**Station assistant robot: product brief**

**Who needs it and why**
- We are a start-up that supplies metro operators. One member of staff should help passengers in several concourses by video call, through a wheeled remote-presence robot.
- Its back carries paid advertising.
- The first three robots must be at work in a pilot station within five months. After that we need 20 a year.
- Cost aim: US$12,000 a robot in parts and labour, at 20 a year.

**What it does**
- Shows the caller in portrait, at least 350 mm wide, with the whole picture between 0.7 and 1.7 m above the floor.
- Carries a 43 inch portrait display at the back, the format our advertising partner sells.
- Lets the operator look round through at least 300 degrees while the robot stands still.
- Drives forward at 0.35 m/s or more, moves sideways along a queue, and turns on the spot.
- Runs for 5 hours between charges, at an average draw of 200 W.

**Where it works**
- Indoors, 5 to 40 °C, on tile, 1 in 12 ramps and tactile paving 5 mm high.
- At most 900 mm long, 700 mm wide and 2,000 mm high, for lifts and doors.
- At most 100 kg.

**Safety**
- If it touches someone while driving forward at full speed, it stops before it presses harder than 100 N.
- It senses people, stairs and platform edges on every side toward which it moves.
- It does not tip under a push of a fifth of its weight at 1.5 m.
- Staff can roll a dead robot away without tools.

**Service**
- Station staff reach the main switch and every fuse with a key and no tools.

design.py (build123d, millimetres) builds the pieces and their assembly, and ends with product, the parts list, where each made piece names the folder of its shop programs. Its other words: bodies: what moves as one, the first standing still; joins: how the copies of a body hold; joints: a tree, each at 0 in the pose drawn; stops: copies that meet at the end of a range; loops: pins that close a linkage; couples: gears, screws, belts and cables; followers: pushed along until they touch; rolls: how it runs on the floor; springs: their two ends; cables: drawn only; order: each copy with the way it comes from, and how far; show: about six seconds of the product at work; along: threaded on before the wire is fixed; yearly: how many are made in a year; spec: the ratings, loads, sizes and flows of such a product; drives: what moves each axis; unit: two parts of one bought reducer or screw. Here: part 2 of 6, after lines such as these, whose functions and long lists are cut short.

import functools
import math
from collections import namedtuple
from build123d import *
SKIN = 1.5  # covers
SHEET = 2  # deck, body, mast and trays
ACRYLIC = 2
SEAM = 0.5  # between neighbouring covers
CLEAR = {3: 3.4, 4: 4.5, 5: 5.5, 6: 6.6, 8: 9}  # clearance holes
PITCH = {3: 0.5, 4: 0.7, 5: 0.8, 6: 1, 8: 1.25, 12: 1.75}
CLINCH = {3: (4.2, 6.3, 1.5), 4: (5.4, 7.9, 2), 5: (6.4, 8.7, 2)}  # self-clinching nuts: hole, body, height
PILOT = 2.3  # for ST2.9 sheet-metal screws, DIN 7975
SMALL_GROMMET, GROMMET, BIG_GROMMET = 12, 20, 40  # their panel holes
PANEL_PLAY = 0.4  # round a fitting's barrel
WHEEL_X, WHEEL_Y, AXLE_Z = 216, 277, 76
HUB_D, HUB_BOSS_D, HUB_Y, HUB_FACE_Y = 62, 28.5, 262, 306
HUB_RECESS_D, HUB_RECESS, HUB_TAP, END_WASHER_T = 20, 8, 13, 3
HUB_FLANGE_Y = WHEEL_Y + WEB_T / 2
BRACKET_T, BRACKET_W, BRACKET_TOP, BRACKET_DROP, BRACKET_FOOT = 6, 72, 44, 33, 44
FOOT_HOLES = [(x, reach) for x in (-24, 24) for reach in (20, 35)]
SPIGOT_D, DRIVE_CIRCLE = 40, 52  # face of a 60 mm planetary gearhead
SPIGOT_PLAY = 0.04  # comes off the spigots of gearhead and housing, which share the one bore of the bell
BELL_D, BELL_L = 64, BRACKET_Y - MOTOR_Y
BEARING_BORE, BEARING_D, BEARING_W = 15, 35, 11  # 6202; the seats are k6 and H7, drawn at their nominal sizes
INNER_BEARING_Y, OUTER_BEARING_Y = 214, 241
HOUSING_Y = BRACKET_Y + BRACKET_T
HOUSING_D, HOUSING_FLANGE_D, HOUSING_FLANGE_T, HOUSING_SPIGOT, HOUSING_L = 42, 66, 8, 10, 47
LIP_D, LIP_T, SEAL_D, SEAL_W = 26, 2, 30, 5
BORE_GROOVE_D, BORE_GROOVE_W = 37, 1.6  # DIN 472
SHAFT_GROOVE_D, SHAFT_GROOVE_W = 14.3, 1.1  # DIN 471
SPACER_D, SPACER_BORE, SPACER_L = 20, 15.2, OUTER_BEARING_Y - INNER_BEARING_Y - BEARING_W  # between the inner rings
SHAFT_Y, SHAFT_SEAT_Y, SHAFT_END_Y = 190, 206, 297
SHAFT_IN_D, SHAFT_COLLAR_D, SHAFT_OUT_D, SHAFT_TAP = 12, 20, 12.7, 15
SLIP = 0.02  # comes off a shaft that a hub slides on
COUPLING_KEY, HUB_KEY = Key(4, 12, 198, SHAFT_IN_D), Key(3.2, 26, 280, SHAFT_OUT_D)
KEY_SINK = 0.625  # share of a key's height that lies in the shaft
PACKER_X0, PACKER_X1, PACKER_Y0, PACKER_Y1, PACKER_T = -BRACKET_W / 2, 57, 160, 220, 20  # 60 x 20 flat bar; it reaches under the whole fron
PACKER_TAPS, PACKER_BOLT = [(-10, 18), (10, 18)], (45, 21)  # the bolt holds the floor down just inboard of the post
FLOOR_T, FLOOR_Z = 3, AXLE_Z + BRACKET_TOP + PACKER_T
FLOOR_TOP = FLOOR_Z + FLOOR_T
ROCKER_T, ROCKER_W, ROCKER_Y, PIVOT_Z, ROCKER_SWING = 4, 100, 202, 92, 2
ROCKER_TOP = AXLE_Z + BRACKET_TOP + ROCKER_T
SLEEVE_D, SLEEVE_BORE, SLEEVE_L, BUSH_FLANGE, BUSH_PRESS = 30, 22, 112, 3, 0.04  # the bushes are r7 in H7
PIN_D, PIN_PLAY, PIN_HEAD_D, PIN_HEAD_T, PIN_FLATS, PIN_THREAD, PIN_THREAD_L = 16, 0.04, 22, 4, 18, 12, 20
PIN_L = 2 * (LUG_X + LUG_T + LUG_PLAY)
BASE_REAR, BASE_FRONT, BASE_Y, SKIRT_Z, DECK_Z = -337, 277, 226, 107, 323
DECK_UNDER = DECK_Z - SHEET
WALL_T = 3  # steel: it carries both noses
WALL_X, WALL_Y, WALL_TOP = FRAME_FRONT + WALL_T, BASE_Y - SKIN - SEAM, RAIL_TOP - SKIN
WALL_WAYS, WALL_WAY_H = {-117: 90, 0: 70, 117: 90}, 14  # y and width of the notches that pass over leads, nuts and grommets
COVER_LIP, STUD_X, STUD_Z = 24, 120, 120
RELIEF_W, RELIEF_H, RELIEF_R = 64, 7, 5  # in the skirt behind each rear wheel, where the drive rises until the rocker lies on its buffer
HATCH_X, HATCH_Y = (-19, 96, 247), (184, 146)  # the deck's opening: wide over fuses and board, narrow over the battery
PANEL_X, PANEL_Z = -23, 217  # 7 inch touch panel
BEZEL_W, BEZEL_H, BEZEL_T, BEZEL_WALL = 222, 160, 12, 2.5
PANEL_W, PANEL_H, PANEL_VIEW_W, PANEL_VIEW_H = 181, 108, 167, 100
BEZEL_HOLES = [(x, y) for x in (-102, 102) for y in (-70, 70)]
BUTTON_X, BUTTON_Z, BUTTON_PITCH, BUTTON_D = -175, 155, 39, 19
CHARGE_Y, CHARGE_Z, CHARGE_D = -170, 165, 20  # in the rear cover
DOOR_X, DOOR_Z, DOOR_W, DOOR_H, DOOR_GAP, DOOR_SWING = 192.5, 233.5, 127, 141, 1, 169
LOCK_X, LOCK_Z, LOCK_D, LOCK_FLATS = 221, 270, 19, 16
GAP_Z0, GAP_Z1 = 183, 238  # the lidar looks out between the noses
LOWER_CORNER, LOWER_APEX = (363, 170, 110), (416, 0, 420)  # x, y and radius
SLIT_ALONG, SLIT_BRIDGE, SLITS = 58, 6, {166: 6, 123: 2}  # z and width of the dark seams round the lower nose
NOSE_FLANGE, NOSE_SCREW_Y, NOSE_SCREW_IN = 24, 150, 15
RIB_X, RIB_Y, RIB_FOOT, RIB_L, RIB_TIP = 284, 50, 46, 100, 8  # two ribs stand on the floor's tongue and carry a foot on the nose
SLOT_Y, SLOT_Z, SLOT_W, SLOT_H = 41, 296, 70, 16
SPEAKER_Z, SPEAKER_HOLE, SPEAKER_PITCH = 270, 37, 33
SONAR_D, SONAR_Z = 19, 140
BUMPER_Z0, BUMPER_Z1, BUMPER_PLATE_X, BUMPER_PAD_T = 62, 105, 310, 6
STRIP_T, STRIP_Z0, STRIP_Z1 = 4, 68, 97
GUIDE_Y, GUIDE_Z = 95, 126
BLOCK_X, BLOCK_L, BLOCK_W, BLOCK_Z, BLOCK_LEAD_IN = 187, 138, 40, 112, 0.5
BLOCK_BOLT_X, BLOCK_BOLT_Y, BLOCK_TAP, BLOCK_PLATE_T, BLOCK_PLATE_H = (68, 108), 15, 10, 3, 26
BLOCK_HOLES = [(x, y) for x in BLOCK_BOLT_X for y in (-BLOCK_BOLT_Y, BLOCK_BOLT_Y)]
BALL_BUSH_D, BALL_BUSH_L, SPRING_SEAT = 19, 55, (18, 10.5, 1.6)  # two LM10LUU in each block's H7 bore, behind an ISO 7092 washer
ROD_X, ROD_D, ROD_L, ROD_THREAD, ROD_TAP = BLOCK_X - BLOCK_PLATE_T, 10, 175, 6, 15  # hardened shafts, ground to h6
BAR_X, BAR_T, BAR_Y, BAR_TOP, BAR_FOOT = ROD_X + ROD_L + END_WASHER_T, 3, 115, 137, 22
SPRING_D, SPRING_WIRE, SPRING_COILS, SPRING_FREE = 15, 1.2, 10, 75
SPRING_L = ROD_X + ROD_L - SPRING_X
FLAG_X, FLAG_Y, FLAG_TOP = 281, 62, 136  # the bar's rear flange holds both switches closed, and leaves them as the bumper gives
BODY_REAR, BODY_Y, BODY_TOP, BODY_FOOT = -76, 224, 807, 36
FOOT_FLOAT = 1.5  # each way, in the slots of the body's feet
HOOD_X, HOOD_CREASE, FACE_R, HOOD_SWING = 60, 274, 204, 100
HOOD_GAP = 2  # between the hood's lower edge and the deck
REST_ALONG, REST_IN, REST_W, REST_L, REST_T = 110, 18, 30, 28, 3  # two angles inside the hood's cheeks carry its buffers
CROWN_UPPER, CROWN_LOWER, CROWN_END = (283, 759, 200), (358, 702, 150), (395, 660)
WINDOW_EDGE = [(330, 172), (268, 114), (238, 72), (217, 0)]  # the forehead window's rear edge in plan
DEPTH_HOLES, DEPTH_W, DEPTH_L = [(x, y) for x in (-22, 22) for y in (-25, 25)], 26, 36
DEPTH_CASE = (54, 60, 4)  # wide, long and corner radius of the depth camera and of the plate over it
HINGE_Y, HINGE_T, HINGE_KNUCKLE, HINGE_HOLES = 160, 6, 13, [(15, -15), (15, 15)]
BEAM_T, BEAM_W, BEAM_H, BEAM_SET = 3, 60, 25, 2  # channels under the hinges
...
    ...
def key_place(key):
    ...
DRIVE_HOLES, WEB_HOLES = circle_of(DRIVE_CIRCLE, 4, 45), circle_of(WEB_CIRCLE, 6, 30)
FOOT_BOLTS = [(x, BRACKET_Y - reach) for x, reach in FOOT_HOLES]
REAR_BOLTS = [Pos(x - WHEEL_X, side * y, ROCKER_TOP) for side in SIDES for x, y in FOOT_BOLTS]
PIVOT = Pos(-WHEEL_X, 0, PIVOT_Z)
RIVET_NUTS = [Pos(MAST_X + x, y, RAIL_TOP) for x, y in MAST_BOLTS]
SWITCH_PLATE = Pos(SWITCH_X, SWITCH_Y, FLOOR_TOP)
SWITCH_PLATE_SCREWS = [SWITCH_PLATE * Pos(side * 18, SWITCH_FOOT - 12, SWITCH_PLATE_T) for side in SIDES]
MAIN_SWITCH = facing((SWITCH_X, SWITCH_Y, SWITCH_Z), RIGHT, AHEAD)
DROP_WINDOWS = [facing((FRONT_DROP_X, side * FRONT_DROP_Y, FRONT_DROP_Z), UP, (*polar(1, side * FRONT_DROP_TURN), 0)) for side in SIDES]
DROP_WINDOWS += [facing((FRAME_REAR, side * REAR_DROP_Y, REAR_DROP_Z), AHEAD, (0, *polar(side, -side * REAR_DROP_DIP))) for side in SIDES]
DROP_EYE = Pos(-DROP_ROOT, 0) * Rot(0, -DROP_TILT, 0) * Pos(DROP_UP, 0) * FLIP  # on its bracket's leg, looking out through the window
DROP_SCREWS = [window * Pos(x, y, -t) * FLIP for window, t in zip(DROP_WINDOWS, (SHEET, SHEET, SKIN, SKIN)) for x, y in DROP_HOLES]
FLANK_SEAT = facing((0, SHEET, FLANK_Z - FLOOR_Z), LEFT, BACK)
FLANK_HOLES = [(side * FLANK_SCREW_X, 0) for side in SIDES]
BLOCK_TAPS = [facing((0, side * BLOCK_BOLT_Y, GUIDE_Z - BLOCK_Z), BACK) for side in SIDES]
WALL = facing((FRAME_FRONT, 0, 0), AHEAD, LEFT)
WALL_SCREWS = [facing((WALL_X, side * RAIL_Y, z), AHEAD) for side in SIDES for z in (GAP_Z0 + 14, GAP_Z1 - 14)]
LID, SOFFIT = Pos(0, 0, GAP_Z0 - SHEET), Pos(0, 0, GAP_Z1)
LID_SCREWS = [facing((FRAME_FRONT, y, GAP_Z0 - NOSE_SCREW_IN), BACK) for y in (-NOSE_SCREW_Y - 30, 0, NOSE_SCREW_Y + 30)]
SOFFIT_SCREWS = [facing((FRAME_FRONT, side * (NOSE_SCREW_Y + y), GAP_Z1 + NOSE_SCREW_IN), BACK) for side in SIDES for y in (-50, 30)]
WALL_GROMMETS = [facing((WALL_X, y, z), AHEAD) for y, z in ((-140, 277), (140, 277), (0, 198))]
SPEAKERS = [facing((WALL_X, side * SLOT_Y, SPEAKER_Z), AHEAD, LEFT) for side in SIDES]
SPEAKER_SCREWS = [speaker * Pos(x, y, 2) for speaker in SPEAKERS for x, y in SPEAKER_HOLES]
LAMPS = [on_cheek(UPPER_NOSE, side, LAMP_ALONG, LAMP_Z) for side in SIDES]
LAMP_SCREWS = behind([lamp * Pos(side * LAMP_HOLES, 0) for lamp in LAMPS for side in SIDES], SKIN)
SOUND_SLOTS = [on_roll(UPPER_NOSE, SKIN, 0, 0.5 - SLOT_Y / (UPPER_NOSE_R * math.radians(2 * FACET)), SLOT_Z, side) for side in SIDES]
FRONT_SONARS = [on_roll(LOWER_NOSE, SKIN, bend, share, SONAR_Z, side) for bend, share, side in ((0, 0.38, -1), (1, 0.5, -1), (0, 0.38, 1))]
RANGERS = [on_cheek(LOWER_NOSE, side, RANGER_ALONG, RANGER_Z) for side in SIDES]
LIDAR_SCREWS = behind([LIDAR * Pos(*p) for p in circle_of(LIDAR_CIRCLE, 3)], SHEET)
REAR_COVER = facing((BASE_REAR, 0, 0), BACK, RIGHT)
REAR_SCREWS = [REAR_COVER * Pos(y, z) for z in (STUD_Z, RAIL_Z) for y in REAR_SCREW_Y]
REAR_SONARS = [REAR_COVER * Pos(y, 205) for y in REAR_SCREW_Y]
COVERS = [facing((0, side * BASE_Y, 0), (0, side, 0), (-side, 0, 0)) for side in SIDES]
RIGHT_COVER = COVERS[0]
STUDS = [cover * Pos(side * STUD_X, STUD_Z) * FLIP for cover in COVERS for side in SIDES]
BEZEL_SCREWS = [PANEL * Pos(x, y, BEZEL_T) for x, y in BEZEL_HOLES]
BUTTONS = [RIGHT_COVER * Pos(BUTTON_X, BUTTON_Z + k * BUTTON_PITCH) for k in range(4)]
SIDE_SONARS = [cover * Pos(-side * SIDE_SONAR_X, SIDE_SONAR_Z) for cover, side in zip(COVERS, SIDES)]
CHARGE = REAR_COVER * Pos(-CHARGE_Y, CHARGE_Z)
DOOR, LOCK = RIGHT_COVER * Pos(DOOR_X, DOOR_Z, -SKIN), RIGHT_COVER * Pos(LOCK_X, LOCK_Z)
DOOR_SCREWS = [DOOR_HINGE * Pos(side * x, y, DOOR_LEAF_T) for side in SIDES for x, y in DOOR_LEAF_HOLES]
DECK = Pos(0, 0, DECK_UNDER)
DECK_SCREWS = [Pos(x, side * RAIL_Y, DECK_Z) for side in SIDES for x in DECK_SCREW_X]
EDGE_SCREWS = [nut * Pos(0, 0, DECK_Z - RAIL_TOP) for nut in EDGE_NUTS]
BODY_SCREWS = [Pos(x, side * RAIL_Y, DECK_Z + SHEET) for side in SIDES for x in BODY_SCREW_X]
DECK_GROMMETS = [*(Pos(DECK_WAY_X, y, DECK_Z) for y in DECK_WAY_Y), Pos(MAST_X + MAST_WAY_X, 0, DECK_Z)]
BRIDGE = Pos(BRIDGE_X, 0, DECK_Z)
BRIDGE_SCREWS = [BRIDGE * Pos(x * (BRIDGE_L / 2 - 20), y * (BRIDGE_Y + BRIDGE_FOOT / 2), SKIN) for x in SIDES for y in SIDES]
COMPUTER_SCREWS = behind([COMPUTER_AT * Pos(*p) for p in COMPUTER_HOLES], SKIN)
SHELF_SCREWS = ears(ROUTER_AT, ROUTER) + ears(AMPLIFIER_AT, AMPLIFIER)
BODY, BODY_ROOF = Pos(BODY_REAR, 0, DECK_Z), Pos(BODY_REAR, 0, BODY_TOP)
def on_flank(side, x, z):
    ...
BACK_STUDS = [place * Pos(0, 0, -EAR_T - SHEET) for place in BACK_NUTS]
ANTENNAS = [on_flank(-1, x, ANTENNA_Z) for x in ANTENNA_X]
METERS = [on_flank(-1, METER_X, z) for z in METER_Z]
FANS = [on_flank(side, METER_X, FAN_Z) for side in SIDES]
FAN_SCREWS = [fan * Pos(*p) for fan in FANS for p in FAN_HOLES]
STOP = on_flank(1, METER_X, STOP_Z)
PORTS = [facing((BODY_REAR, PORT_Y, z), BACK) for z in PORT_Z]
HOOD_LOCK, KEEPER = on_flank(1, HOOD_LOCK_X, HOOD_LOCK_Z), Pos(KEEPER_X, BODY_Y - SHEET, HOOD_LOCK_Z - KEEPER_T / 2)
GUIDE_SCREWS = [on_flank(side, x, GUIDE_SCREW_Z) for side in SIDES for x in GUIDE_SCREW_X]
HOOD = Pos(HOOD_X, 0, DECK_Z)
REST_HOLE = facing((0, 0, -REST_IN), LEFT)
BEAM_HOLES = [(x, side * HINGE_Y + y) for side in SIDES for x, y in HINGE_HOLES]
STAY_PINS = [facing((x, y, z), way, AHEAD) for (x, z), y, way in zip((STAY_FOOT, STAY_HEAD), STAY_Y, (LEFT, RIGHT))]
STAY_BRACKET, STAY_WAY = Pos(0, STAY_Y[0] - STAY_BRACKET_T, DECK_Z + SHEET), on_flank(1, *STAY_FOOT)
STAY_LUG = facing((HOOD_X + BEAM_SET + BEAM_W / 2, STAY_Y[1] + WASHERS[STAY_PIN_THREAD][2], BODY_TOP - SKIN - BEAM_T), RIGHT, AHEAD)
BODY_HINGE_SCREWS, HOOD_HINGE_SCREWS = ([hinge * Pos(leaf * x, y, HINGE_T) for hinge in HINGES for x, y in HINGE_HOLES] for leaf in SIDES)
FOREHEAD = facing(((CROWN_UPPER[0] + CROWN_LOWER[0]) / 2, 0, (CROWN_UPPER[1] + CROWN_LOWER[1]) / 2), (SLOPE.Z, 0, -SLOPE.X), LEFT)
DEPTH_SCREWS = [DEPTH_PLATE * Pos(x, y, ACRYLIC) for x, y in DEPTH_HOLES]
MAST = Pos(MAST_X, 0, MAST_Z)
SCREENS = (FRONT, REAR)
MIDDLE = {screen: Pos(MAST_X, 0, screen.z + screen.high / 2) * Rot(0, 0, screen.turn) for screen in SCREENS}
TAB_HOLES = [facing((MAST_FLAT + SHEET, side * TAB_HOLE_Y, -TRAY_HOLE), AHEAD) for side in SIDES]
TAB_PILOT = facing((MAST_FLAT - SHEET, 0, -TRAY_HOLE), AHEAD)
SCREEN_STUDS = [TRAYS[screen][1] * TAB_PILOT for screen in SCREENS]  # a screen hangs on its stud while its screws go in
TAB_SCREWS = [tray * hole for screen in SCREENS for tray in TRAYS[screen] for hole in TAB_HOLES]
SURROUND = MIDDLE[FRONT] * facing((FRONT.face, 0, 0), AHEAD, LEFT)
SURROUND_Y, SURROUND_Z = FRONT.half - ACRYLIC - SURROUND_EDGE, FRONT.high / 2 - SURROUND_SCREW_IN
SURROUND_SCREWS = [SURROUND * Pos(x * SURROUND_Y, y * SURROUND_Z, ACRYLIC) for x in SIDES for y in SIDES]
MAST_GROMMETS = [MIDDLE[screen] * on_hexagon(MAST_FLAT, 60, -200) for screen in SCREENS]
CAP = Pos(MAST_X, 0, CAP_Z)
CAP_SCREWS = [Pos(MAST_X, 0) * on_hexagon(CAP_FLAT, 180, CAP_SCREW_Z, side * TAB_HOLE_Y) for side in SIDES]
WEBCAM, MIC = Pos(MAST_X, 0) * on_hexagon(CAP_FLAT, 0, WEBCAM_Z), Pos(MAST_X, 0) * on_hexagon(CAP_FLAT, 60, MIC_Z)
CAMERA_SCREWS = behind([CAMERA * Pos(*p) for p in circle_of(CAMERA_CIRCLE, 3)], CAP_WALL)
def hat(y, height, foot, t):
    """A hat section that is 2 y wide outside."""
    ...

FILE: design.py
def make_switch_plate():
    with BuildPart() as plate:
        with BuildSketch(Plane.YZ):
            add(section([(0, SWITCH_Z - FLOOR_TOP + SWITCH_PLATE_W / 2), (0, 0), (SWITCH_FOOT, 0)], SWITCH_PLATE_T))
        extrude(amount=SWITCH_PLATE_W / 2, both=True)
        fillet(plate.edges().filter_by(Axis.Y).group_by(Axis.Z)[-1], 6)
        holes(within(SWITCH_PLATE, [MAIN_SWITCH]), SWITCH_D)
        holes(within(SWITCH_PLATE, [*SWITCH_PLATE_SCREWS, *(MAIN_SWITCH * Pos(*p) for p in SWITCH_HOLES)]), CLEAR[4])
    return plate.part


# ================================================================ rocker and drives
def make_rocker():
    top = ROCKER_TOP - PIVOT_Z
    with BuildPart() as rocker:
        with BuildSketch(Plane.XZ):
            add(section([(ROCKER_W / 2, -24), (ROCKER_W / 2, top), (-ROCKER_W / 2, top), (-ROCKER_W / 2, -24)], ROCKER_T))
        extrude(amount=ROCKER_Y, both=True)
        with BuildSketch(Plane.YZ):  # the flanges rise over the motor leads
            Polygon((22, -24), (ROCKER_Y, -24), (ROCKER_Y, 0), (46, 0), align=None)
            mirror(about=Plane.YZ)
        extrude(amount=ROCKER_W, both=True, mode=Mode.SUBTRACT)
        holes([facing((0, 0, 0), AHEAD)], SLEEVE_D + PANEL_PLAY, ROCKER_W)
        holes(within(PIVOT, REAR_BOLTS), CLEAR[6])
    return rocker.part


def make_sleeve():
    with BuildPart() as sleeve:
        Cylinder(SLEEVE_D / 2, SLEEVE_L)
        Hole(SLEEVE_BORE / 2)
        chamfer(sleeve.edges().filter_by(GeomType.CIRCLE).group_by(SortBy.RADIUS)[0], 0.5)
    return sleeve.part


PIN_R, PIN_END, PIN_CENTRE = (PIN_D - PIN_PLAY) / 2, -PIN_L - PIN_THREAD_L, 3
PIN_PROFILE = [(PIN_THREAD / 2 - 1.2, PIN_END), (PIN_THREAD / 2, PIN_END + 1.2), (PIN_THREAD / 2, -PIN_L), (PIN_R - 0.5, -PIN_L), (PIN_R, 0.5 - PIN_L), (PIN_R, 0),
               (PIN_HEAD_D / 2, 0), (PIN_HEAD_D / 2, PIN_HEAD_T - 0.5), (PIN_HEAD_D / 2 - 0.5, PIN_HEAD_T)]


def make_rocker_pin():
    with BuildPart() as pin:
        revolve(turned(solid(PIN_PROFILE)), Axis.Z)
        with Locations((0, 0, PIN_END)):  # centre for the tailstock
            Cone(PIN_CENTRE * math.tan(math.radians(30)), 0, PIN_CENTRE, align=LOW, mode=Mode.SUBTRACT)
        Box(2 * PIN_HEAD_D, PIN_FLATS, 4 * PIN_L, mode=Mode.INTERSECT)
    return pin.part


BRACKET_TAPS = [facing((x, BRACKET_TOP, -reach), LEFT) for x, reach in FOOT_HOLES]


def make_bracket(pilot=SPIGOT_D):
    with BuildPart() as bracket:
        with BuildSketch(Plane.YZ):
            add(section([(BRACKET_TOP, -BRACKET_FOOT), (BRACKET_TOP, BRACKET_T), (-BRACKET_DROP, BRACKET_T)], BRACKET_T))
        extrude(amount=BRACKET_W / 2, both=True)
        fillet(bracket.edges().filter_by(Axis.Z).group_by(Axis.Y)[0], 18)
        holes([(0, 0)], pilot)
        holes(DRIVE_HOLES, CLEAR[5])
        holes(BRACKET_TAPS, 6, BRACKET_T)
    return bracket.part


PACKER_HOLES = [(x, y - PACKER_Y0) for x, y in FOOT_BOLTS] + [PACKER_BOLT]


def make_packer():
    with BuildPart() as packer:
        with Locations((PACKER_X0, 0)):
            Box(PACKER_X1 - PACKER_X0, PACKER_Y1 - PACKER_Y0, PACKER_T, align=Align.MIN)
        holes(PACKER_HOLES, CLEAR[6], PACKER_T)
        holes(PACKER_TAPS, 5, PACKER_T)
    return packer.part


BELL_PROFILE = [(BELL_D / 2 - 0.5, 0), (BELL_D / 2, 0.5), (BELL_D / 2, BELL_L - 0.5), (BELL_D / 2 - 0.5, BELL_L)]
BELL_BORE = [(SPIGOT_D / 2 + 0.5, 0), (SPIGOT_D / 2, 0.5), (SPIGOT_D / 2, BELL_L - 0.5), (SPIGOT_D / 2 + 0.5, BELL_L)]


def make_bell():
    """Its one bore takes the spigots of gearhead and bearing housing, and so keeps the coupling in line."""
    with BuildPart() as bell:
        revolve(turned(BELL_PROFILE + BELL_BORE[::-1]), Axis.Z)
        holes(DRIVE_HOLES, CLEAR[5], BELL_L)
    return bell.part


BEARING_STOP = OUTER_BEARING_Y + BEARING_W - HOUSING_Y  # the lip's inner face
BORE_GROOVE_Z = INNER_BEARING_Y - HOUSING_Y - BORE_GROOVE_W
SPIGOT_R = (SPIGOT_D - SPIGOT_PLAY) / 2
HOUSING_PROFILE = [(SPIGOT_R - 0.5, -HOUSING_SPIGOT), (SPIGOT_R, 0.5 - HOUSING_SPIGOT), (SPIGOT_R, 0), (HOUSING_FLANGE_D / 2 - 0.5, 0), (HOUSING_FLANGE_D / 2, 0.5),
                   (HOUSING_FLANGE_D / 2, HOUSING_FLANGE_T - 0.5), (HOUSING_FLANGE_D / 2 - 0.5, HOUSING_FLANGE_T), (HOUSING_D / 2, HOUSING_FLANGE_T), (HOUSING_D / 2, HOUSING_L - 1), (HOUSING_D / 2 - 1, HOUSING_L)]
HOUSING_BORE = [(BEARING_D / 2 + 0.5, -HOUSING_SPIGOT), (BEARING_D / 2, 0.5 - HOUSING_SPIGOT), (BEARING_D / 2, BEARING_STOP), (LIP_D / 2, BEARING_STOP), (LIP_D / 2, BEARING_STOP + LIP_T),
                (SEAL_D / 2, BEARING_STOP + LIP_T), (SEAL_D / 2, HOUSING_L - 0.5), (SEAL_D / 2 + 0.5, HOUSING_L)]


def make_housing():
    with BuildPart() as housing:
        revolve(turned(HOUSING_PROFILE + HOUSING_BORE[::-1]), Axis.Z)
        with Locations((0, 0, BORE_GROOVE_Z)):
            Cylinder(BORE_GROOVE_D / 2, BORE_GROOVE_W, align=LOW, mode=Mode.SUBTRACT)
        holes(DRIVE_HOLES, CLEAR[5], HOUSING_FLANGE_T)
    return housing.part


SPACER_PROFILE = [(SPACER_D / 2, 0), (SPACER_D / 2, SPACER_L - 0.5), (SPACER_D / 2 - 0.5, SPACER_L)]


def make_spacer():
    with BuildPart() as spacer:
        revolve(turned(solid(SPACER_PROFILE)), Axis.Z)
        Hole(SPACER_BORE / 2)
    return spacer.part


SHAFT_L = SHAFT_END_Y - SHAFT_Y
SHAFT_SEAT, SHAFT_COLLAR, SHAFT_STUB = (y - SHAFT_Y for y in (SHAFT_SEAT_Y, OUTER_BEARING_Y + BEARING_W, HUB_Y))
SHAFT_GROOVE_Z = INNER_BEARING_Y - SHAFT_Y - SHAFT_GROOVE_W
SHAFT_IN_R, SHAFT_OUT_R = (SHAFT_IN_D - SLIP) / 2, (SHAFT_OUT_D - SLIP) / 2
SHAFT_PROFILE = [(SHAFT_IN_R - 0.5, 0), (SHAFT_IN_R, 0.5), (SHAFT_IN_R, SHAFT_SEAT), (BEARING_BORE / 2 - 0.5, SHAFT_SEAT), (BEARING_BORE / 2, SHAFT_SEAT + 0.5), (BEARING_BORE / 2, SHAFT_COLLAR),
                 (SHAFT_COLLAR_D / 2, SHAFT_COLLAR), (SHAFT_COLLAR_D / 2, SHAFT_STUB - 1.5), (SHAFT_COLLAR_D / 2 - 0.6, SHAFT_STUB), (SHAFT_OUT_R, SHAFT_STUB), (SHAFT_OUT_R, SHAFT_L - 0.5), (SHAFT_OUT_R - 0.5, SHAFT_L)]


def make_shaft():
    with BuildPart() as shaft:
        revolve(turned(solid(SHAFT_PROFILE)), Axis.Z)
        with BuildSketch(Plane.XY.offset(SHAFT_GROOVE_Z)):
            Circle(BEARING_BORE)
            Circle(SHAFT_GROOVE_D / 2, mode=Mode.SUBTRACT)
        extrude(amount=SHAFT_GROOVE_W, mode=Mode.SUBTRACT)
        for key in (COUPLING_KEY, HUB_KEY):
            with BuildSketch(Pos(0, 0, key.y - SHAFT_Y) * key_place(key)):
                SlotOverall(key.length, key.width)
            extrude(amount=key.width, mode=Mode.SUBTRACT)
        holes([(0, 0, SHAFT_L)], 6, SHAFT_TAP)
        holes([(0, 0, SHAFT_L)], 6 - PITCH[6], SHAFT_TAP + 3)
    return shaft.part


HUB_L, HUB_SHOULDER = HUB_FACE_Y - HUB_Y, HUB_FLANGE_Y - HUB_Y
HUB_KEYWAY = SHAFT_OUT_D / 2 + (1 - KEY_SINK) * HUB_KEY.width + 0.2
HUB_PROFILE = [(HUB_BOSS_D / 2 - 1, 0), (HUB_BOSS_D / 2, 1), (HUB_BOSS_D / 2, HUB_SHOULDER), (HUB_D / 2 - 0.5, HUB_SHOULDER), (HUB_D / 2, HUB_SHOULDER + 0.5), (HUB_D / 2, HUB_L - 1.5), (HUB_D / 2 - 1.5, HUB_L)]
HUB_BORE = [(SHAFT_OUT_D / 2 + 0.6, 0), (SHAFT_OUT_D / 2, 0.6), (SHAFT_OUT_D / 2, HUB_L - HUB_RECESS), (HUB_RECESS_D / 2, HUB_L - HUB_RECESS), (HUB_RECESS_D / 2, HUB_L - 0.5), (HUB_RECESS_D / 2 + 0.5, HUB_L)]


def make_hub():
    with BuildPart() as hub:
        revolve(turned(HUB_PROFILE + HUB_BORE[::-1]), Axis.Z)
        Box(HUB_KEYWAY, HUB_KEY.width, HUB_L, align=(Align.MIN, Align.CENTER, Align.MIN), mode=Mode.SUBTRACT)
        holes(WEB_HOLES, 5 - PITCH[5], HUB_L)
        holes([(x, y, HUB_SHOULDER) for x, y in WEB_HOLES], 5, HUB_TAP)
    return hub.part


# ================================================================ base covers
def side_cover(frame):
    """A side of the base; its slotted lip slides out from under the deck when the screws are loosened."""
    inward = -Plane(frame).z_dir.Y
    with BuildPart() as cover:
        with BuildSketch(Plane.YZ.offset(BASE_REAR if frame is RIGHT_COVER else -BASE_FRONT)):
            add(section([(DECK_UNDER, -COVER_LIP), (DECK_UNDER, 0), (SKIRT_Z, 0)], SKIN))
        extrude(amount=BASE_FRONT - BASE_REAR)
        with BuildSketch(*within(frame, [screw * Pos(0, inward * COVER_LIP / 2) for screw in DECK_SCREWS + BODY_SCREWS if screw.position.Y * inward < 0])):
            SlotCenterToCenter(COVER_LIP, CLEAR[4], rotation=90)
        extrude(amount=-4 * SHEET, mode=Mode.SUBTRACT)
        with BuildSketch():
            with Locations((-inward * WHEEL_X, SKIRT_Z)):
                RectangleRounded(RELIEF_W, 2 * RELIEF_H, RELIEF_R)
        extrude(amount=-SKIN, mode=Mode.SUBTRACT)
        holes(within(frame, STUDS), 4)
        holes(within(frame, SIDE_SONARS), SONAR_D + PANEL_PLAY)
    return cover.part


def make_left_cover():
    return side_cover(COVERS[1])


def make_right_cover():
    with BuildPart() as cover:
        add(side_cover(RIGHT_COVER))
        with BuildSketch():
            with Locations((DOOR_X, DOOR_Z)):
                RectangleRounded(DOOR_W + 2 * DOOR_GAP, DOOR_H + 2 * DOOR_GAP, 3 + DOOR_GAP)
            with Locations((PANEL_X, PANEL_Z)):
                RectangleRounded(40, 24, 4)  # the touch panel's plug
        extrude(amount=-SKIN, mode=Mode.SUBTRACT)
        holes(within(RIGHT_COVER, BUTTONS), BUTTON_D + PANEL_PLAY)
        holes(within(RIGHT_COVER, BEZEL_SCREWS), CLINCH[4][0], BEZEL_T + SKIN)
        holes(within(RIGHT_COVER, DOOR_SCREWS[:2]), CLINCH[3][0])
    return cover.part


def lock_hole(place):
    """Round with two flats, which keep the barrel from turning."""
    with BuildSketch(place) as sketch:
        Circle((LOCK_D + PANEL_PLAY) / 2)
        Rectangle(2 * LOCK_D, LOCK_FLATS + PANEL_PLAY, mode=Mode.INTERSECT)
    extrude(sketch.sketch, amount=-SKIN, mode=Mode.SUBTRACT)


def make_door():
    with BuildPart() as door:
        with BuildSketch():
            RectangleRounded(DOOR_W, DOOR_H, 3)
        extrude(amount=SKIN)
        lock_hole(DOOR.inverse() * LOCK)
        holes(within(DOOR, DOOR_SCREWS[2:]), CLINCH[3][0])
    return door.part


def make_bezel():
    room = BEZEL_T - BEZEL_WALL
    with BuildPart() as bezel:
        with BuildSketch():
            RectangleRounded(BEZEL_W, BEZEL_H, 5)
        extrude(amount=BEZEL_T)
        with BuildSketch():  # hollow behind, but for the panel's nest and four bosses
            RectangleRounded(BEZEL_W - 2 * BEZEL_WALL, BEZEL_H - 2 * BEZEL_WALL, 3)
            Rectangle(PANEL_W + 0.6 + 2 * BEZEL_WALL, PANEL_H + 0.6 + 2 * BEZEL_WALL, mode=Mode.SUBTRACT)
            Rectangle(PANEL_W + 0.6, PANEL_H + 0.6)
            with Locations(*BEZEL_HOLES):
                Circle(8.5, mode=Mode.SUBTRACT)
        extrude(amount=room, mode=Mode.SUBTRACT)
        with BuildSketch():
            RectangleRounded(PANEL_VIEW_W, PANEL_VIEW_H, 1)
        extrude(amount=BEZEL_T, mode=Mode.SUBTRACT)
        holes(BEZEL_HOLES, CLEAR[4], BEZEL_T)
    return bezel.part


def drop_openings(frame, k):
    """The windows and screw holes of the front (0) or rear (1) drop sensors."""
    with BuildSketch(*within(frame, DROP_WINDOWS[2 * k:2 * k + 2])) as sketch, Locations((SHEET, 0)):
        SlotOverall(DROP_SLOT_L, DROP_SLOT_W)
    extrude(sketch.sketch, amount=SHEET, both=True, mode=Mode.SUBTRACT)
    holes(within(frame, DROP_SCREWS[4 * k:4 * k + 4]), CLEAR[3])


def make_drop_bracket():
    reach, rise = polar(DROP_LEG, DROP_TILT)
    with BuildPart() as bracket:
        with BuildSketch(Plane.XZ):
            add(section([(-DROP_ROOT - DROP_FOOT, 0), (-DROP_ROOT, 0), (reach - DROP_ROOT, rise)], SHEET))
        extrude(amount=DROP_W / 2, both=True)
        holes([DROP_EYE], DROP_D + PANEL_PLAY, SHEET)
        holes(DROP_HOLES, CLINCH[3][0], SHEET)
    return bracket.part


def make_flank_bracket():
    with BuildPart() as bracket:
        with BuildSketch(Plane.YZ):
            add(section([(FLANK_FOOT, 0), (0, 0), (0, FLANK_Z - FLANK_H / 2 - FLOOR_Z)], SHEET))
        extrude(amount=FLANK_W / 2, both=True)
        fillet(bracket.edges().filter_by(Axis.Y).group_by(Axis.Z)[0], 3)
        holes([(x, FLANK_SCREW_Y) for x, _ in FLANK_HOLES], CLEAR[4])
        holes([FLANK_SEAT * Pos(*p) for p in FLANK_HOLES], CLEAR[3])
    return bracket.part

def make_rear_cover():
    with BuildPart() as cover:
        with BuildSketch():
            with Locations((0, SKIRT_Z)):
                Rectangle(2 * WALL_Y, WALL_TOP - SKIRT_Z, align=(Align.CENTER, Align.MIN))
            with Locations((0, 262)), GridLocations(14, 0, 17, 1):
                SlotOverall(40, 5, rotation=90, mode=Mode.SUBTRACT)  # vents
        extrude(amount=-SKIN)
        holes(within(REAR_COVER, REAR_SCREWS), CLEAR[4])
        holes(within(REAR_COVER, REAR_SONARS), SONAR_D + PANEL_PLAY)
        holes(within(REAR_COVER, [CHARGE]), CHARGE_D + PANEL_PLAY)
        drop_openings(REAR_COVER, 1)
    return cover.part


def make_front_wall():
    with BuildPart() as wall:
        with BuildSketch():
            with Locations((0, FLOOR_TOP + SEAM)):
                Rectangle(2 * WALL_Y, WALL_TOP - FLOOR_TOP - SEAM, align=(Align.CENTER, Align.MIN))
                for y, wide in WALL_WAYS.items():
                    with Locations((y, 0)):
                        RectangleRounded(wide, 2 * WALL_WAY_H, 5, mode=Mode.SUBTRACT)
        extrude(amount=WALL_T)
        holes(within(WALL, WALL_SCREWS + LID_SCREWS + SOFFIT_SCREWS), CLEAR[4])
        holes(within(WALL, WALL_GROMMETS), GROMMET)
        holes(within(WALL, SPEAKERS), SPEAKER_HOLE)
        holes(within(WALL, SPEAKER_SCREWS), CLINCH[3][0])
    return wall.part


def make_deck():
    with BuildPart() as deck:
        with BuildSketch():
            add(enclosed(UPPER_NOSE, SKIN, corners=[(BASE_REAR, BASE_Y), (BASE_REAR, -BASE_Y)]))
        extrude(amount=SHEET)
        with BuildSketch() as hatch:
            (rear, step, front), (wide, narrow) = HATCH_X, HATCH_Y
            Polygon(*mirrored([(front, narrow), (step, narrow), (step, wide), (rear, wide)]), align=None)
            fillet(hatch.vertices(), 8)
        extrude(amount=SHEET, mode=Mode.SUBTRACT)
        holes(within(DECK, DECK_SCREWS + EDGE_SCREWS + BODY_SCREWS), CLEAR[4])
        holes(within(DECK, RIVET_NUTS), CLEAR[6])
        holes(within(DECK, BRIDGE_SCREWS), CLINCH[4][0])
        holes(within(DECK, DECK_GROMMETS), BIG_GROMMET)
    return deck.part


# ================================================================ noses and bumper
def band(path, t, height, inset=0):
    with BuildPart() as rolled:
        with BuildSketch():
            add(section(path, t, inset))
        extrude(amount=height, dir=UP)
    return rolled.part


def nose_plate(path):
    """The plate that is welded into a nose band; its rear edge carries the flanges."""
    with BuildPart() as plate:
        with BuildSketch():
            add(enclosed(path, SKIN, SKIN))
            with Locations((WALL_X + 2 * SHEET, 0)):
                Rectangle(20, 4 * BASE_Y, align=(Align.MAX, Align.CENTER), mode=Mode.SUBTRACT)
        extrude(amount=SHEET, dir=UP)
    return plate.part


def make_upper_nose():
    with BuildPart() as nose:
        add(band(UPPER_NOSE, SKIN, DECK_UNDER - GAP_Z1))
        holes(within(SOFFIT, LAMP_SCREWS), CLEAR[4])
        holes(within(SOFFIT, LAMPS), 8)
        with BuildSketch(*within(SOFFIT, SOUND_SLOTS)):
            SlotOverall(SLOT_W, SLOT_H)
        extrude(amount=-6, mode=Mode.SUBTRACT)
    return nose.part


def make_soffit():
    x, inner, outer = WALL_X + 2 * SHEET, NOSE_SCREW_Y - 70, NOSE_SCREW_Y + 45
    with BuildPart() as soffit:
        add(nose_plate(UPPER_NOSE))
        add(flange((x, outer), (x, inner), SHEET, NOSE_FLANGE))
        add(flange((x, -inner), (x, -outer), SHEET, NOSE_FLANGE))
        holes(within(SOFFIT, SOFFIT_SCREWS), CLINCH[4][0])
        drop_openings(SOFFIT, 0)
    return soffit.part


def make_lower_nose():
    foot = Pos(0, 0, SKIRT_Z)
    with BuildPart() as nose:
        add(band(LOWER_NOSE, SKIN, GAP_Z0 - SKIRT_Z))
        holes(within(foot, FRONT_SONARS), SONAR_D + PANEL_PLAY)
        holes(within(foot, RANGERS), 8)
        with BuildSketch(mode=Mode.PRIVATE) as seam:
            inside, outside = (tuple((on_cheek(LOWER_NOSE, 1, SLIT_ALONG, 0) * Pos(0, 0, out)).position)[:2] for out in (-5, 5))
            Polygon(*mirrored([inside, outside, (LOWER_APEX[0], outside[1])])[::-1], align=None)
            for flat in run(LOWER_NOSE, SKIN, 0)[2:-1:2]:  # a bridge between each two rolls
                with Locations(facing(flat @ 0.5, UP, flat % 0.5)):
                    Rectangle(SLIT_BRIDGE, 10, mode=Mode.SUBTRACT)
        for z, wide in SLITS.items():
            extrude(Pos(0, 0, z - SKIRT_Z) * seam.sketch, amount=wide / 2, both=True, mode=Mode.SUBTRACT)
    return nose.part


def make_nose_rib():
    top = GAP_Z0 - SHEET - FLOOR_TOP
    with BuildPart() as rib:
        with BuildSketch():
            Polygon((0, 0), (RIB_FOOT, 0), (RIB_L, top - RIB_TIP), (RIB_L, top), (0, top), align=None)
        extrude(amount=SHEET)
    return rib.part


def make_lid():
    x, y = WALL_X + 2 * SHEET, NOSE_SCREW_Y + 45
    with BuildPart() as lid:
        add(nose_plate(LOWER_NOSE))
        add(flange((x, y), (x, -y), SHEET, NOSE_FLANGE, down=True))
        holes(within(LID, LID_SCREWS), CLINCH[4][0])
        holes(within(LID, LIDAR_SCREWS), CLEAR[3])
    return lid.part


def bumper_layer(under, t, height):
    """A layer of thickness t that lies on so much other cover round the bumper's band."""
    return band([(*corner[:2], corner[2] + SHEET - t) if len(corner) > 2 else corner for corner in BUMPER], t, height, -under - t)


def make_bumper_band():
    return band(BUMPER, SHEET, BUMPER_Z1 - BUMPER_Z0)


def make_bumper_pad():
    return bumper_layer(0, BUMPER_PAD_T, BUMPER_Z1 - BUMPER_Z0)


def make_bumper_strip():
    return bumper_layer(BUMPER_PAD_T, STRIP_T, STRIP_Z1 - STRIP_Z0)


def make_bumper_plate():
    with BuildPart() as plate:
        with BuildSketch():
            add(enclosed(BUMPER, SHEET, SHEET))
            with Locations((BUMPER_PLATE_X, 0)):
                Rectangle(100, 4 * BASE_Y, align=(Align.MAX, Align.CENTER), mode=Mode.SUBTRACT)
        extrude(amount=SHEET, dir=UP)
    return plate.part


def make_bumper_bar():
    """Its front leg takes the rods and stops on the guide blocks; its rear flange works the switches."""
    flag = FLAG_X - BAR_T - BAR_X
    with BuildPart() as bar:
        with BuildSketch(Plane.XZ):
            add(section([(-BAR_FOOT, 0), (BAR_T, 0), (BAR_T, BAR_TOP - BUMPER_Z1)], BAR_T))
        extrude(amount=BAR_Y, both=True)
        with BuildSketch(Plane.XZ):
            add(section([(flag, FLAG_TOP - BUMPER_Z1), (flag, 0), (-BAR_FOOT, 0)], BAR_T))
        extrude(amount=FLAG_Y, both=True)
        holes([facing((0, side * GUIDE_Y, GUIDE_Z - BUMPER_Z1), AHEAD) for side in SIDES], CLEAR[ROD_THREAD])
    return bar.part


def make_guide_block():
    """One bore holds both ball bushes, which the bumper's spring keeps against the end plate."""
    with BuildPart() as block:
        Box(BLOCK_L, BLOCK_W, FLOOR_Z - BLOCK_Z, align=(Align.MIN, Align.CENTER, Align.MIN))
        with Locations(facing((BLOCK_L, 0, GUIDE_Z - BLOCK_Z), AHEAD)):
            CounterSinkHole(BALL_BUSH_D / 2, BALL_BUSH_D / 2 + BLOCK_LEAD_IN, BLOCK_L, 90)
        holes(BLOCK_HOLES, CLEAR[4], FLOOR_Z - BLOCK_Z)
        holes(BLOCK_TAPS, 4, BLOCK_TAP)
        holes(BLOCK_TAPS, 4 - PITCH[4], BLOCK_TAP + 3)
    return block.part


def make_block_plate():
    """Closes a guide block's bore, and stops the washer on the rod's end."""
    with BuildPart() as plate:
        with BuildSketch():
            RectangleRounded(BLOCK_W, BLOCK_PLATE_H, 3)
        extrude(amount=BLOCK_PLATE_T)
        Hole(ROD_D / 2 + 1)
        holes([(side * BLOCK_BOLT_Y, 0) for side in SIDES], CLEAR[4])
    return plate.part


def make_bumper_spring():
    with BuildPart() as spring:
        Cylinder(SPRING_D / 2, SPRING_L, align=LOW)
        Hole(SPRING_D / 2 - SPRING_WIRE)
    return spring.part


# ================================================================ body and hood
def make_body_shell():
    """Back and flanks in one sheet, with a foot folded in under each flank."""
    with BuildPart() as shell:
        with BuildSketch(Plane.XY.offset(3 * SHEET)):
            add(section(BODY_PLAN, SHEET))
        extrude(amount=BODY_H - 3 * SHEET, dir=UP)
        Box(SHEET, 2 * (BODY_Y - BODY_FOOT - SHEET), 4 * SHEET, align=(Align.MIN, Align.CENTER, Align.MIN))
        with BuildSketch(Plane.YZ.offset(3 * SHEET)):
            add(section([(BODY_Y - BODY_FOOT, 0), (BODY_Y, 0), (BODY_Y, 4 * SHEET)], SHEET))
            mirror(about=Plane.YZ)
        extrude(amount=BODY_L - 3 * SHEET, dir=AHEAD)
        with BuildSketch(*within(BODY, METERS)):
            Rectangle(METER_W + PANEL_PLAY, METER_H + PANEL_PLAY)
        extrude(amount=-SHEET, mode=Mode.SUBTRACT)
        with BuildSketch(*within(BODY, FANS)):
            for k, radius in enumerate(GRILLE_R):
                for start in (0, 120, 240):
                    SlotArc(Edge.make_circle(radius, start_angle=start + 60 * k, end_angle=start + 60 * k + 75 + 20 * k), GRILLE_SLOT)
            Circle(GRILLE_SLOT / 2)
        extrude(amount=-SHEET, mode=Mode.SUBTRACT)
        holes(within(BODY, FAN_SCREWS + GUIDE_SCREWS), CLEAR[3])
        holes(within(BODY, ANTENNAS), 6.5)
        holes(within(BODY, [STOP]), STOP_D + 0.3)
        holes(within(BODY, PORTS), PORT_D + PANEL_PLAY)
        holes(within(BODY, [STAY_WAY]), PLUG_HOLE)  # for the stay's lower pin and its key
        holes(within(BODY, BACK_STUDS), 4)
        with BuildSketch(*within(BODY, BODY_SCREWS)):
            SlotCenterToCenter(2 * FOOT_FLOAT, CLEAR[4], rotation=90)
        extrude(amount=-SHEET, mode=Mode.SUBTRACT)
    return shell.part


def make_body_top():
    with BuildPart() as top:
        with BuildSketch():
            add(enclosed(BODY_PLAN, SHEET, SHEET))
        extrude(amount=SHEET, dir=DOWN)
        holes(within(BODY_ROOF, BODY_HINGE_SCREWS), CLEAR[5], HINGE_T + SHEET)
    return top.part


def hinge_beam(wall):
    """A channel from wall to wall under one half of the hinges."""
    with BuildPart() as beam:
        with BuildSketch(Plane.XZ):
            add(section([(BEAM_SET, BEAM_H), (BEAM_SET, 0), (BEAM_SET + BEAM_W, 0), (BEAM_SET + BEAM_W, BEAM_H)], BEAM_T))
        extrude(amount=BODY_Y - wall, both=True)
        holes(BEAM_HOLES, CLINCH[5][0])
    return beam.part


def make_body_beam():
    return hinge_beam(SHEET)


def make_hood_beam():
    return hinge_beam(SKIN)


def make_hood_seal():
    """Drawn free: the hood's beam squeezes it by a third."""
    with BuildPart() as seal:
        Box(HOOD_SEAL_W, 2 * (BODY_Y - SHEET - SEAM), PAD_T, align=LOW)
    return seal.part


def make_hood_keeper():
    """Stands in from the left flank; the lock's hook drops over its tip."""
    with BuildPart() as keeper:
        with BuildSketch() as outline:
            Polygon((0, 0), (-KEEPER_FOOT, 0), (-KEEPER_FOOT, -3), (-KEEPER_W, -11), (-KEEPER_W, -KEEPER_L), (0, -KEEPER_L), align=None)
            fillet(outline.vertices().group_by(Axis.Y)[0], 2)
        extrude(amount=KEEPER_T)
    return keeper.part


def make_stay_lug():
    """Hangs from inside the hood's beam."""
    half, eye = BEAM_W / 2 - BEAM_T - 0.2, (STAY_LUG.inverse() * STAY_PINS[1]).position
    with BuildPart() as lug:
        with BuildSketch() as outline:
            Polygon((half, 0), (-half, 0), (-half, -BEAM_H), (eye.X - STAY_EDGE, eye.Y), (eye.X - STAY_EDGE, eye.Y - STAY_EDGE), (eye.X + STAY_EDGE, eye.Y - STAY_EDGE), (half, -BEAM_H), align=None)
            fillet(outline.vertices().group_by(Axis.Y)[0], 8)
            chamfer(outline.vertices().group_by(Axis.Y)[-1], BEAM_T + 1)
        extrude(amount=-STAY_LUG_T)
        holes([eye], STAY_HOLE, 2 * STAY_LUG_T)
    return lug.part


def make_stay_bracket():
    """An angle under the two left screws of the body's foot, with an ear for the pin."""
    (rear, front), top = STAY_BRACKET_X, STAY_FOOT[1] + STAY_EDGE - DECK_Z - SHEET
    with BuildPart() as angle:
        with BuildSketch(Plane.YZ.offset(rear)):
            add(section([(0, top), (0, 0), (STAY_BRACKET_W, 0)], STAY_BRACKET_T))
        extrude(amount=front - rear)
        with BuildSketch(Plane.XZ):
            Polygon((rear, STAY_BRACKET_H), (0, STAY_BRACKET_H), (STAY_FOOT[0] - STAY_EDGE, top), (rear, top), align=None)
        extrude(amount=-STAY_BRACKET_T, mode=Mode.SUBTRACT)
        fillet(angle.edges().filter_by(Axis.Y).filter_by_position(Axis.Z, STAY_BRACKET_H - 1, top + 1), 6)
        holes(within(STAY_BRACKET, BODY_SCREWS[2:]), CLEAR[4])
        holes(within(STAY_BRACKET, STAY_PINS[:1]), STAY_HOLE)
    return angle.part


def make_hood_guide():
    with BuildPart() as guide:
        with BuildSketch() as plan:
            Rectangle(GUIDE_X1 - GUIDE_X0, GUIDE_H, align=(Align.MIN, Align.CENTER))
            fillet(plan.vertices(), 6)
        extrude(amount=SHEET)
        holes([(x - GUIDE_X0, 0) for x in GUIDE_SCREW_X], CLINCH[3][0])
    return guide.part


def make_hood_rest():
    with BuildPart() as angle:
        with BuildSketch(Plane.YZ):
            add(section([(REST_L, 0), (0, 0), (0, -REST_L)], REST_T))
        extrude(amount=REST_W / 2, both=True)
        fillet(angle.edges().filter_by(Axis.Y).group_by(Axis.Z)[0], 6)
        holes([REST_HOLE], CLEAR[6])
    return angle.part


def make_bridge():
    with BuildPart() as bridge:
        with BuildSketch(Plane.YZ):
            add(hat(BRIDGE_Y, BRIDGE_H, BRIDGE_FOOT, SKIN))
        extrude(amount=BRIDGE_L / 2, both=True)
        holes(within(BRIDGE, BRIDGE_SCREWS + COMPUTER_SCREWS), CLEAR[4])
        holes(within(BRIDGE, SHELF_SCREWS), CLINCH[4][0])
    return bridge.part


@functools.cache
def hood_form(inset):
    """The room under the hood, about the hinge line's foot, with its roof inset from the crown's outer face."""
    with BuildPart() as form:
        with BuildSketch(Plane.XY.offset(DECK_Z + HOOD_GAP)):
            add(enclosed(HOOD_PLAN, SKIN, SKIN))
        extrude(amount=BODY_TOP, dir=UP)
        with BuildSketch(Plane.XZ):
            add(enclosed(CROWN, SKIN, inset, [(HOOD_X + SEAM, 0), (CROWN_END[0], 0)]))
        extrude(amount=BASE_Y, both=True, mode=Mode.INTERSECT)
    return form.part.transformed(offset=HOOD.inverse().position)


def roof(form):
    return Shell([face for face in form.faces() if face.normal_at().Z > 0.1])


def make_hood_wall():
    """Sides, cheeks and face in one rolled sheet."""
    with BuildPart() as wall:
        add(Solid.thicken(Shell([face for face in hood_form(SKIN).faces() if abs(face.normal_at().Z) < 0.1 and face.normal_at().X > -0.9]), SKIN))
        lock_hole(HOOD.inverse() * HOOD_LOCK)
        with BuildSketch(HOOD.inverse() * on_flank(1, GRIP_X, DECK_Z)):
            RectangleRounded(GRIP_W, 2 * GRIP_H, 6)
        extrude(amount=-SKIN, mode=Mode.SUBTRACT)
    return wall.part


def depth_openings():
    with Locations(HOOD.inverse() * FOREHEAD):
        Box(DEPTH_W + 1, DEPTH_L + 1, 10, mode=Mode.SUBTRACT)
    holes(within(HOOD, DEPTH_SCREWS), CLEAR[3])


def make_crown():
    with BuildPart() as crown:
        add(Solid.thicken(roof(hood_form(SKIN)), SKIN))
        depth_openings()
        holes(within(HOOD, HOOD_HINGE_SCREWS), CLEAR[5], HINGE_T + SHEET)
    return crown.part


def make_forehead_window():
    edge = [(x - HOOD_X, y) for x, y in mirrored(WINDOW_EDGE)]
    with BuildPart() as patch:
        with BuildSketch():
            with BuildLine():
                Spline(*edge)
                Polyline(edge[-1], (CROWN_END[0], edge[-1][1]), (CROWN_END[0], edge[0][1]), edge[0])
            make_face()
        extrude(amount=BODY_TOP, dir=UP)
        add(hood_form(0), mode=Mode.INTERSECT)
    with BuildPart() as window:
        add(Solid.thicken(roof(patch.part), ACRYLIC))
        depth_openings()
    return window.part


def make_depth_plate():
    with BuildPart() as plate:
        with BuildSketch():
            RectangleRounded(*DEPTH_CASE)
            RectangleRounded(DEPTH_W + 1, DEPTH_L + 1, 2, mode=Mode.SUBTRACT)
        extrude(amount=ACRYLIC)
        holes(DEPTH_HOLES, CLEAR[3])
    return plate.part


# ================================================================ mast and screens
def make_mast_flange():
    with BuildPart() as flange_plate:
        with BuildSketch():
            Circle(FLANGE_R)
            with Locations(((FLANGE_REAR + FLANGE_FRONT) / 2, 0)):
                Rectangle(FLANGE_FRONT - FLANGE_REAR, 2 * FLANGE_R + 2, mode=Mode.INTERSECT)
            RegularPolygon(MAST_R - 22, 6, rotation=30, mode=Mode.SUBTRACT)
        extrude(amount=-FLANGE_T)
        holes(MAST_BOLTS, CLEAR[6])
    return flange_plate.part


def mast_half(screen, nuts):
    """Three faces of the hexagon; the halves meet corner to corner and are welded in the vee."""
    frame, short = MAST * Rot(0, 0, screen.turn), SHEET * math.tan(math.radians(30)) + 0.05
    tip = (short * math.cos(math.radians(30)), MAST_R - short / 2)
    with BuildPart() as half:
        with BuildSketch():
            add(section([(tip[0], -tip[1]), (MAST_FLAT, -MAST_R / 2), (MAST_FLAT, MAST_R / 2), tip], SHEET))
        extrude(amount=MAST_TOP - MAST_Z, dir=UP)
        with Locations(*(on_hexagon(MAST_FLAT, angle, 0) for angle in (-60, 60))):
            Box(MAST_NOTCH_W, 2 * MAST_NOTCH_H, 10, mode=Mode.SUBTRACT)
        holes(within(frame, [MAST_GROMMETS[SCREENS.index(screen)]]), BIG_GROMMET)  # a video plug passes
        holes(within(frame, [SCREEN_STUDS[SCREENS.index(screen)]]), 5)
        for thread, places in nuts.items():
            holes(within(frame, places), CLINCH[thread][0], 14)
    return half.part


def make_mast_front():
    with BuildPart() as half:
        add(mast_half(FRONT, {5: TAB_SCREWS[:4]}))
        holes([on_hexagon(MAST_FLAT, angle, MAST_EYE_Z - MAST_Z) for angle in (-60, 60)], MAST_EYE_D)
    return half.part


def make_mast_rear():
    with BuildPart() as half:
        add(mast_half(REAR, {5: TAB_SCREWS[4:], 4: CAP_SCREWS}))
        with BuildSketch(*(on_hexagon(MAST_FLAT, 0, z - MAST_Z) for z in HAND_HOLE_Z)):
            RectangleRounded(HAND_HOLE_W, HAND_HOLE_H, 15)
        extrude(amount=-SHEET, mode=Mode.SUBTRACT)
    return half.part


def screen_tray(screen):
    """Top or bottom of a housing: a lip in front of the display, flanges for the frames and a tab for the mast."""
    inset, slant = SKIN + 2 * SHEET, slant_plane(screen)
    along = lambda s: tuple(slant.from_local_coords((s, 0, -inset)))[:2]
    by_mast = lambda x: (x, MAST_R - x * math.tan(math.radians(30)) + SKIN)
    mitre = inset * math.tan(math.acos(-slant.x_dir.X) / 2)
    front, side, root, end = screen.face - 2 * SHEET, screen.half - ACRYLIC - inset, MAST_FLAT + 2 * SHEET, slant_width(screen) - 2
    lip = screen.half - ACRYLIC - screen.lip - SEAM
    with BuildPart() as tray:
        with BuildSketch():
            Polygon(*mirrored([(front, side), along(mitre), along(end), by_mast(along(end)[0]), by_mast(root)]), align=None)
        extrude(amount=SHEET, dir=UP)
        add(flange((front - 2, side), (along(mitre)[0] + 3, side), SHEET, TRAY_FLANGE))
        add(flange(along(mitre + 3), along(end - 2), SHEET, TRAY_FLANGE))
        holes([Pos(0, 0, screen.high / 2) * screw for screw in panel_screws(screen)], PILOT)
        split(bisect_by=Plane.XZ, keep=Keep.BOTTOM)
        mirror(about=Plane.XZ)
        add(flange((front, -lip), (front, lip), SHEET, TRAY_LIP))
        add(flange((root, TRAY_TAB), (root, -TRAY_TAB), SHEET, TRAY_FLANGE + SHEET, down=True))
        holes([*TAB_HOLES, TAB_PILOT], CLEAR[5])
        holes([(display_back(screen) - SCREEN_RAIL_HOLE, side * VESA / 2) for side in SIDES], CLEAR[5])
    return tray.part


def screen_frame(screen):
    """One side of a housing: bezel lip, side and slanted back, open behind the opal panels."""
    y = screen.half - ACRYLIC
    with BuildPart() as frame:
        with BuildSketch():
            add(section([(screen.face, y - screen.lip), (screen.face, y), (screen.back, y), SCREEN_TIP], SKIN))
        extrude(amount=screen.high / 2, both=True)
        for plane, wide in ((side_plane(screen), side_width(screen)), (slant_plane(screen), slant_width(screen))):
            with BuildSketch(plane), Locations((wide / 2, 0)):
                RectangleRounded(wide - 2 * FRAME_RIM, screen.high - 2 * FRAME_RIM, 6)
            extrude(amount=-SKIN, mode=Mode.SUBTRACT)
        for screw in panel_screws(screen):
            at_tray = abs(screw.position.Z) > screen.high / 2 - TRAY_FLANGE
            holes([screw], CLEAR[3] if at_tray else PILOT)
        if screen is FRONT:
            holes(within(MIDDLE[screen], SURROUND_SCREWS), PILOT)
    return frame.part


def opal_panel(wide, high, points):
    with BuildPart() as panel:
        with BuildSketch():
            with Locations((wide / 2, 0)):
                RectangleRounded(wide - SEAM, high, 1)
        extrude(amount=ACRYLIC)
        holes(points, OPAL_HOLE)
    return panel.part


def make_screen_surround():
    with BuildPart() as border:
        with BuildSketch():
            RectangleRounded(2 * FRONT.half, 2 * (SURROUND_Z + SURROUND_EDGE), 4)
            RectangleRounded(2 * (FRONT.half - ACRYLIC - FRONT.lip), FRONT.high - 2 * TRAY_LIP, 3, mode=Mode.SUBTRACT)
        extrude(amount=ACRYLIC)
        holes(within(SURROUND, SURROUND_SCREWS), OPAL_HOLE)
    return border.part


def screen_rail(screen):
    """A channel behind the display, with a tab at each end."""
    end, half = screen.high / 2 - SHEET, SCREEN_RAIL_W / 2
    with BuildPart() as rail:
        with BuildSketch(Plane.XZ):
            add(section([(-SCREEN_RAIL_TAB, -end), (0, -end), (0, end), (-SCREEN_RAIL_TAB, end)], SHEET))
        extrude(amount=half - 3 * SHEET, both=True)
        with BuildSketch():
            add(section([(-SCREEN_RAIL_H, -half), (0, -half), (0, half), (-SCREEN_RAIL_H, half)], SHEET))
        extrude(amount=end - 3 * SHEET, both=True)
        holes([facing((0, 0, side * VESA / 2), AHEAD) for side in SIDES], CLEAR[6])
        holes([(-SCREEN_RAIL_HOLE, 0, side * end) for side in SIDES], CLINCH[5][0])
    return rail.part


def make_front_tray():
    return screen_tray(FRONT)


def make_rear_tray():
    return screen_tray(REAR)


def make_front_frame():
    return screen_frame(FRONT)


def make_rear_frame():
    return screen_frame(REAR)


def make_front_side_panel():
    return opal_panel(side_width(FRONT), FRONT.high, side_holes(FRONT))


def make_rear_side_panel():
    return opal_panel(side_width(REAR), REAR.high, side_holes(REAR))


def make_front_slant_panel():
    return opal_panel(slant_width(FRONT), FRONT.high, slant_holes(FRONT))


def make_rear_slant_panel():
    return opal_panel(slant_width(REAR), REAR.high, slant_holes(REAR))


def make_front_screen_rail():
    return screen_rail(FRONT)


def make_rear_screen_rail():
    return screen_rail(REAR)


def make_cap():
    skirt, eave, top, seat = (z - CAP_Z for z in (REAR.z + REAR.high + SEAM, CAP_EAVE, CAP_TOP, MAST_TOP))
    wall, gap = CAP_WALL / math.cos(math.radians(30)), CAP_FLAT - MAST_FLAT
    with BuildPart() as cap:
        for rows, mode in (([(skirt, CAP_R), (eave, CAP_R), (top, CAP_TOP_R)], Mode.ADD), ([(skirt, CAP_R - wall), (eave - 1.5, CAP_R - wall), (top - CAP_WALL, CAP_TOP_R - 2)], Mode.SUBTRACT)):
            for z, radius in rows:
                with BuildSketch(Plane.XY.offset(z)):
                    RegularPolygon(radius, 6, rotation=30)
            loft(ruled=True, mode=mode)
        Box(CAP_R, 3 * CAP_R, -skirt, align=(Align.MIN, Align.CENTER, Align.MAX), mode=Mode.SUBTRACT)  # over the front housing
        for angle in (60, 120, 240, 300):  # ribs that centre it and sit on the mast's rim
            with BuildSketch(Rot(0, 0, angle) * Plane.XZ.offset(28).location):
                Polygon((CAP_FLAT - 1, 2), (CAP_FLAT - 1, seat + 22), (MAST_FLAT - 5, seat + 6), (MAST_FLAT - 5, seat), (MAST_FLAT + 0.3, seat), (MAST_FLAT + 0.3, 8), align=None)
            extrude(amount=2, both=True)
        with Locations(*behind(within(CAP, CAP_SCREWS), 1)):
            Cylinder(6, gap - 1, align=LOW)
        holes(within(CAP, CAP_SCREWS), CLEAR[4], gap)
        holes(within(CAP, [WEBCAM]), WEBCAM_D + 0.4)
        holes(within(CAP, [MIC]), MIC_D + 0.4)
        holes(within(CAP, CAMERA_SCREWS), CLEAR[4])
        holes([(0, 0, top)], 26)
    return cap.part


def make_board():
    with BuildPart() as board:
        Box(BOARD_L, BOARD_W, BOARD_T, align=LOW)
        holes(BOARD_HOLES, 3.2)
    return board.part


# ================================================================ standard parts
BUTTON_HEAD = {3: (5.7, 1.65, 2), 4: (7.6, 2.2, 2.5), 5: (9.5, 2.75, 3), 6: (10.5, 3.3, 4)}  # ISO 7380: across, high, key
CAP_HEAD = {3: (5.5, 3, 2.5), 4: (7, 4, 3), 5: (8.5, 5, 4), 6: (10, 6, 5)}  # ISO 4762
LOCK_NUTS = {3: (5.5, 2.4, 1.6), 4: (7, 3.2, 1.8), 6: (10, 5.2, 1.8), 12: (18, 10.8, 3.6)}  # ISO 10511: flats, high, collar
PLAIN_NUTS = {6: (10, 5.2)}  # ISO 4032: flats, high

NUT_T, WELD_NUT_T, RIVET_NUT_L, STANDOFF_STUD, PORT_L = 3, 5, 11, 6, 10


def hexagon(flats, z, high, mode=Mode.ADD):
    with BuildSketch(Plane.XY.offset(z)) as sketch:
        RegularPolygon(flats / 2, 6, major_radius=False)
    extrude(sketch.sketch, amount=high, mode=mode)


def disc(d, z, high, mode=Mode.ADD):
    with Locations((0, 0, z)):
        Cylinder(d / 2, abs(high), align=LOW if high > 0 else HIGH, mode=mode)


def block(x, y, z, mode=Mode.ADD):
    """A box between three pairs of coordinates."""
    with Locations((min(x), min(y), min(z))):
        Box(*(abs(b - a) for a, b in (x, y, z)), align=Align.MIN, mode=mode)


def slab(wide, high, radius, z, thick, mode=Mode.ADD):
    with BuildSketch(Plane.XY.offset(z)) as sketch:
        RectangleRounded(wide, high, radius)
    extrude(sketch.sketch, amount=thick, mode=mode)


def ring(outer, inner, high):
    with BuildPart() as part:
        disc(outer, 0, high)
        Hole(inner / 2)
    return part.part


def domed(across, high, rim, shank):
    """The half section of a screw with a domed head."""
    with BuildSketch(Plane.XZ) as sketch:
        with BuildLine():
            Polyline((0.28 * across, high), (0, high), *shank, (across / 2, 0), (across / 2, rim))
            RadiusArc((across / 2, rim), (0.28 * across, high), -0.45 * across)
        make_face()
    return sketch.sketch


def shank(d, length):
    return [(0, -length), (0.38 * d, -length), (d / 2, 0.12 * d - length), (d / 2, 0)]


@functools.cache
def button_screw(d, length):
    across, high, key = BUTTON_HEAD[d]
    with BuildPart() as screw:
        revolve(domed(across, high, 0.15 * high, shank(d, length)), Axis.Z)
        hexagon(key, 0.4 * high, high, Mode.SUBTRACT)
    return screw.part


@functools.cache
def cap_screw(d, length):
    across, high, key = CAP_HEAD[d]
    with BuildPart() as screw:
        revolve(turned([*shank(d, length), (across / 2, 0), (across / 2, 0.9 * high), (0.45 * across, high), (0, high)]), Axis.Z)
        hexagon(key, 0.45 * high, high, Mode.SUBTRACT)
    return screw.part


def sunk_screw(d, length):
    across = 2.24 * d  # ISO 10642
    with BuildPart() as screw:
        revolve(turned([*shank(d, length)[:-1], (d / 2, (d - across) / 2), (across / 2, 0), (0, 0)]), Axis.Z)
        hexagon(0.6 * d, 0, -0.4 * d, Mode.SUBTRACT)
    return screw.part
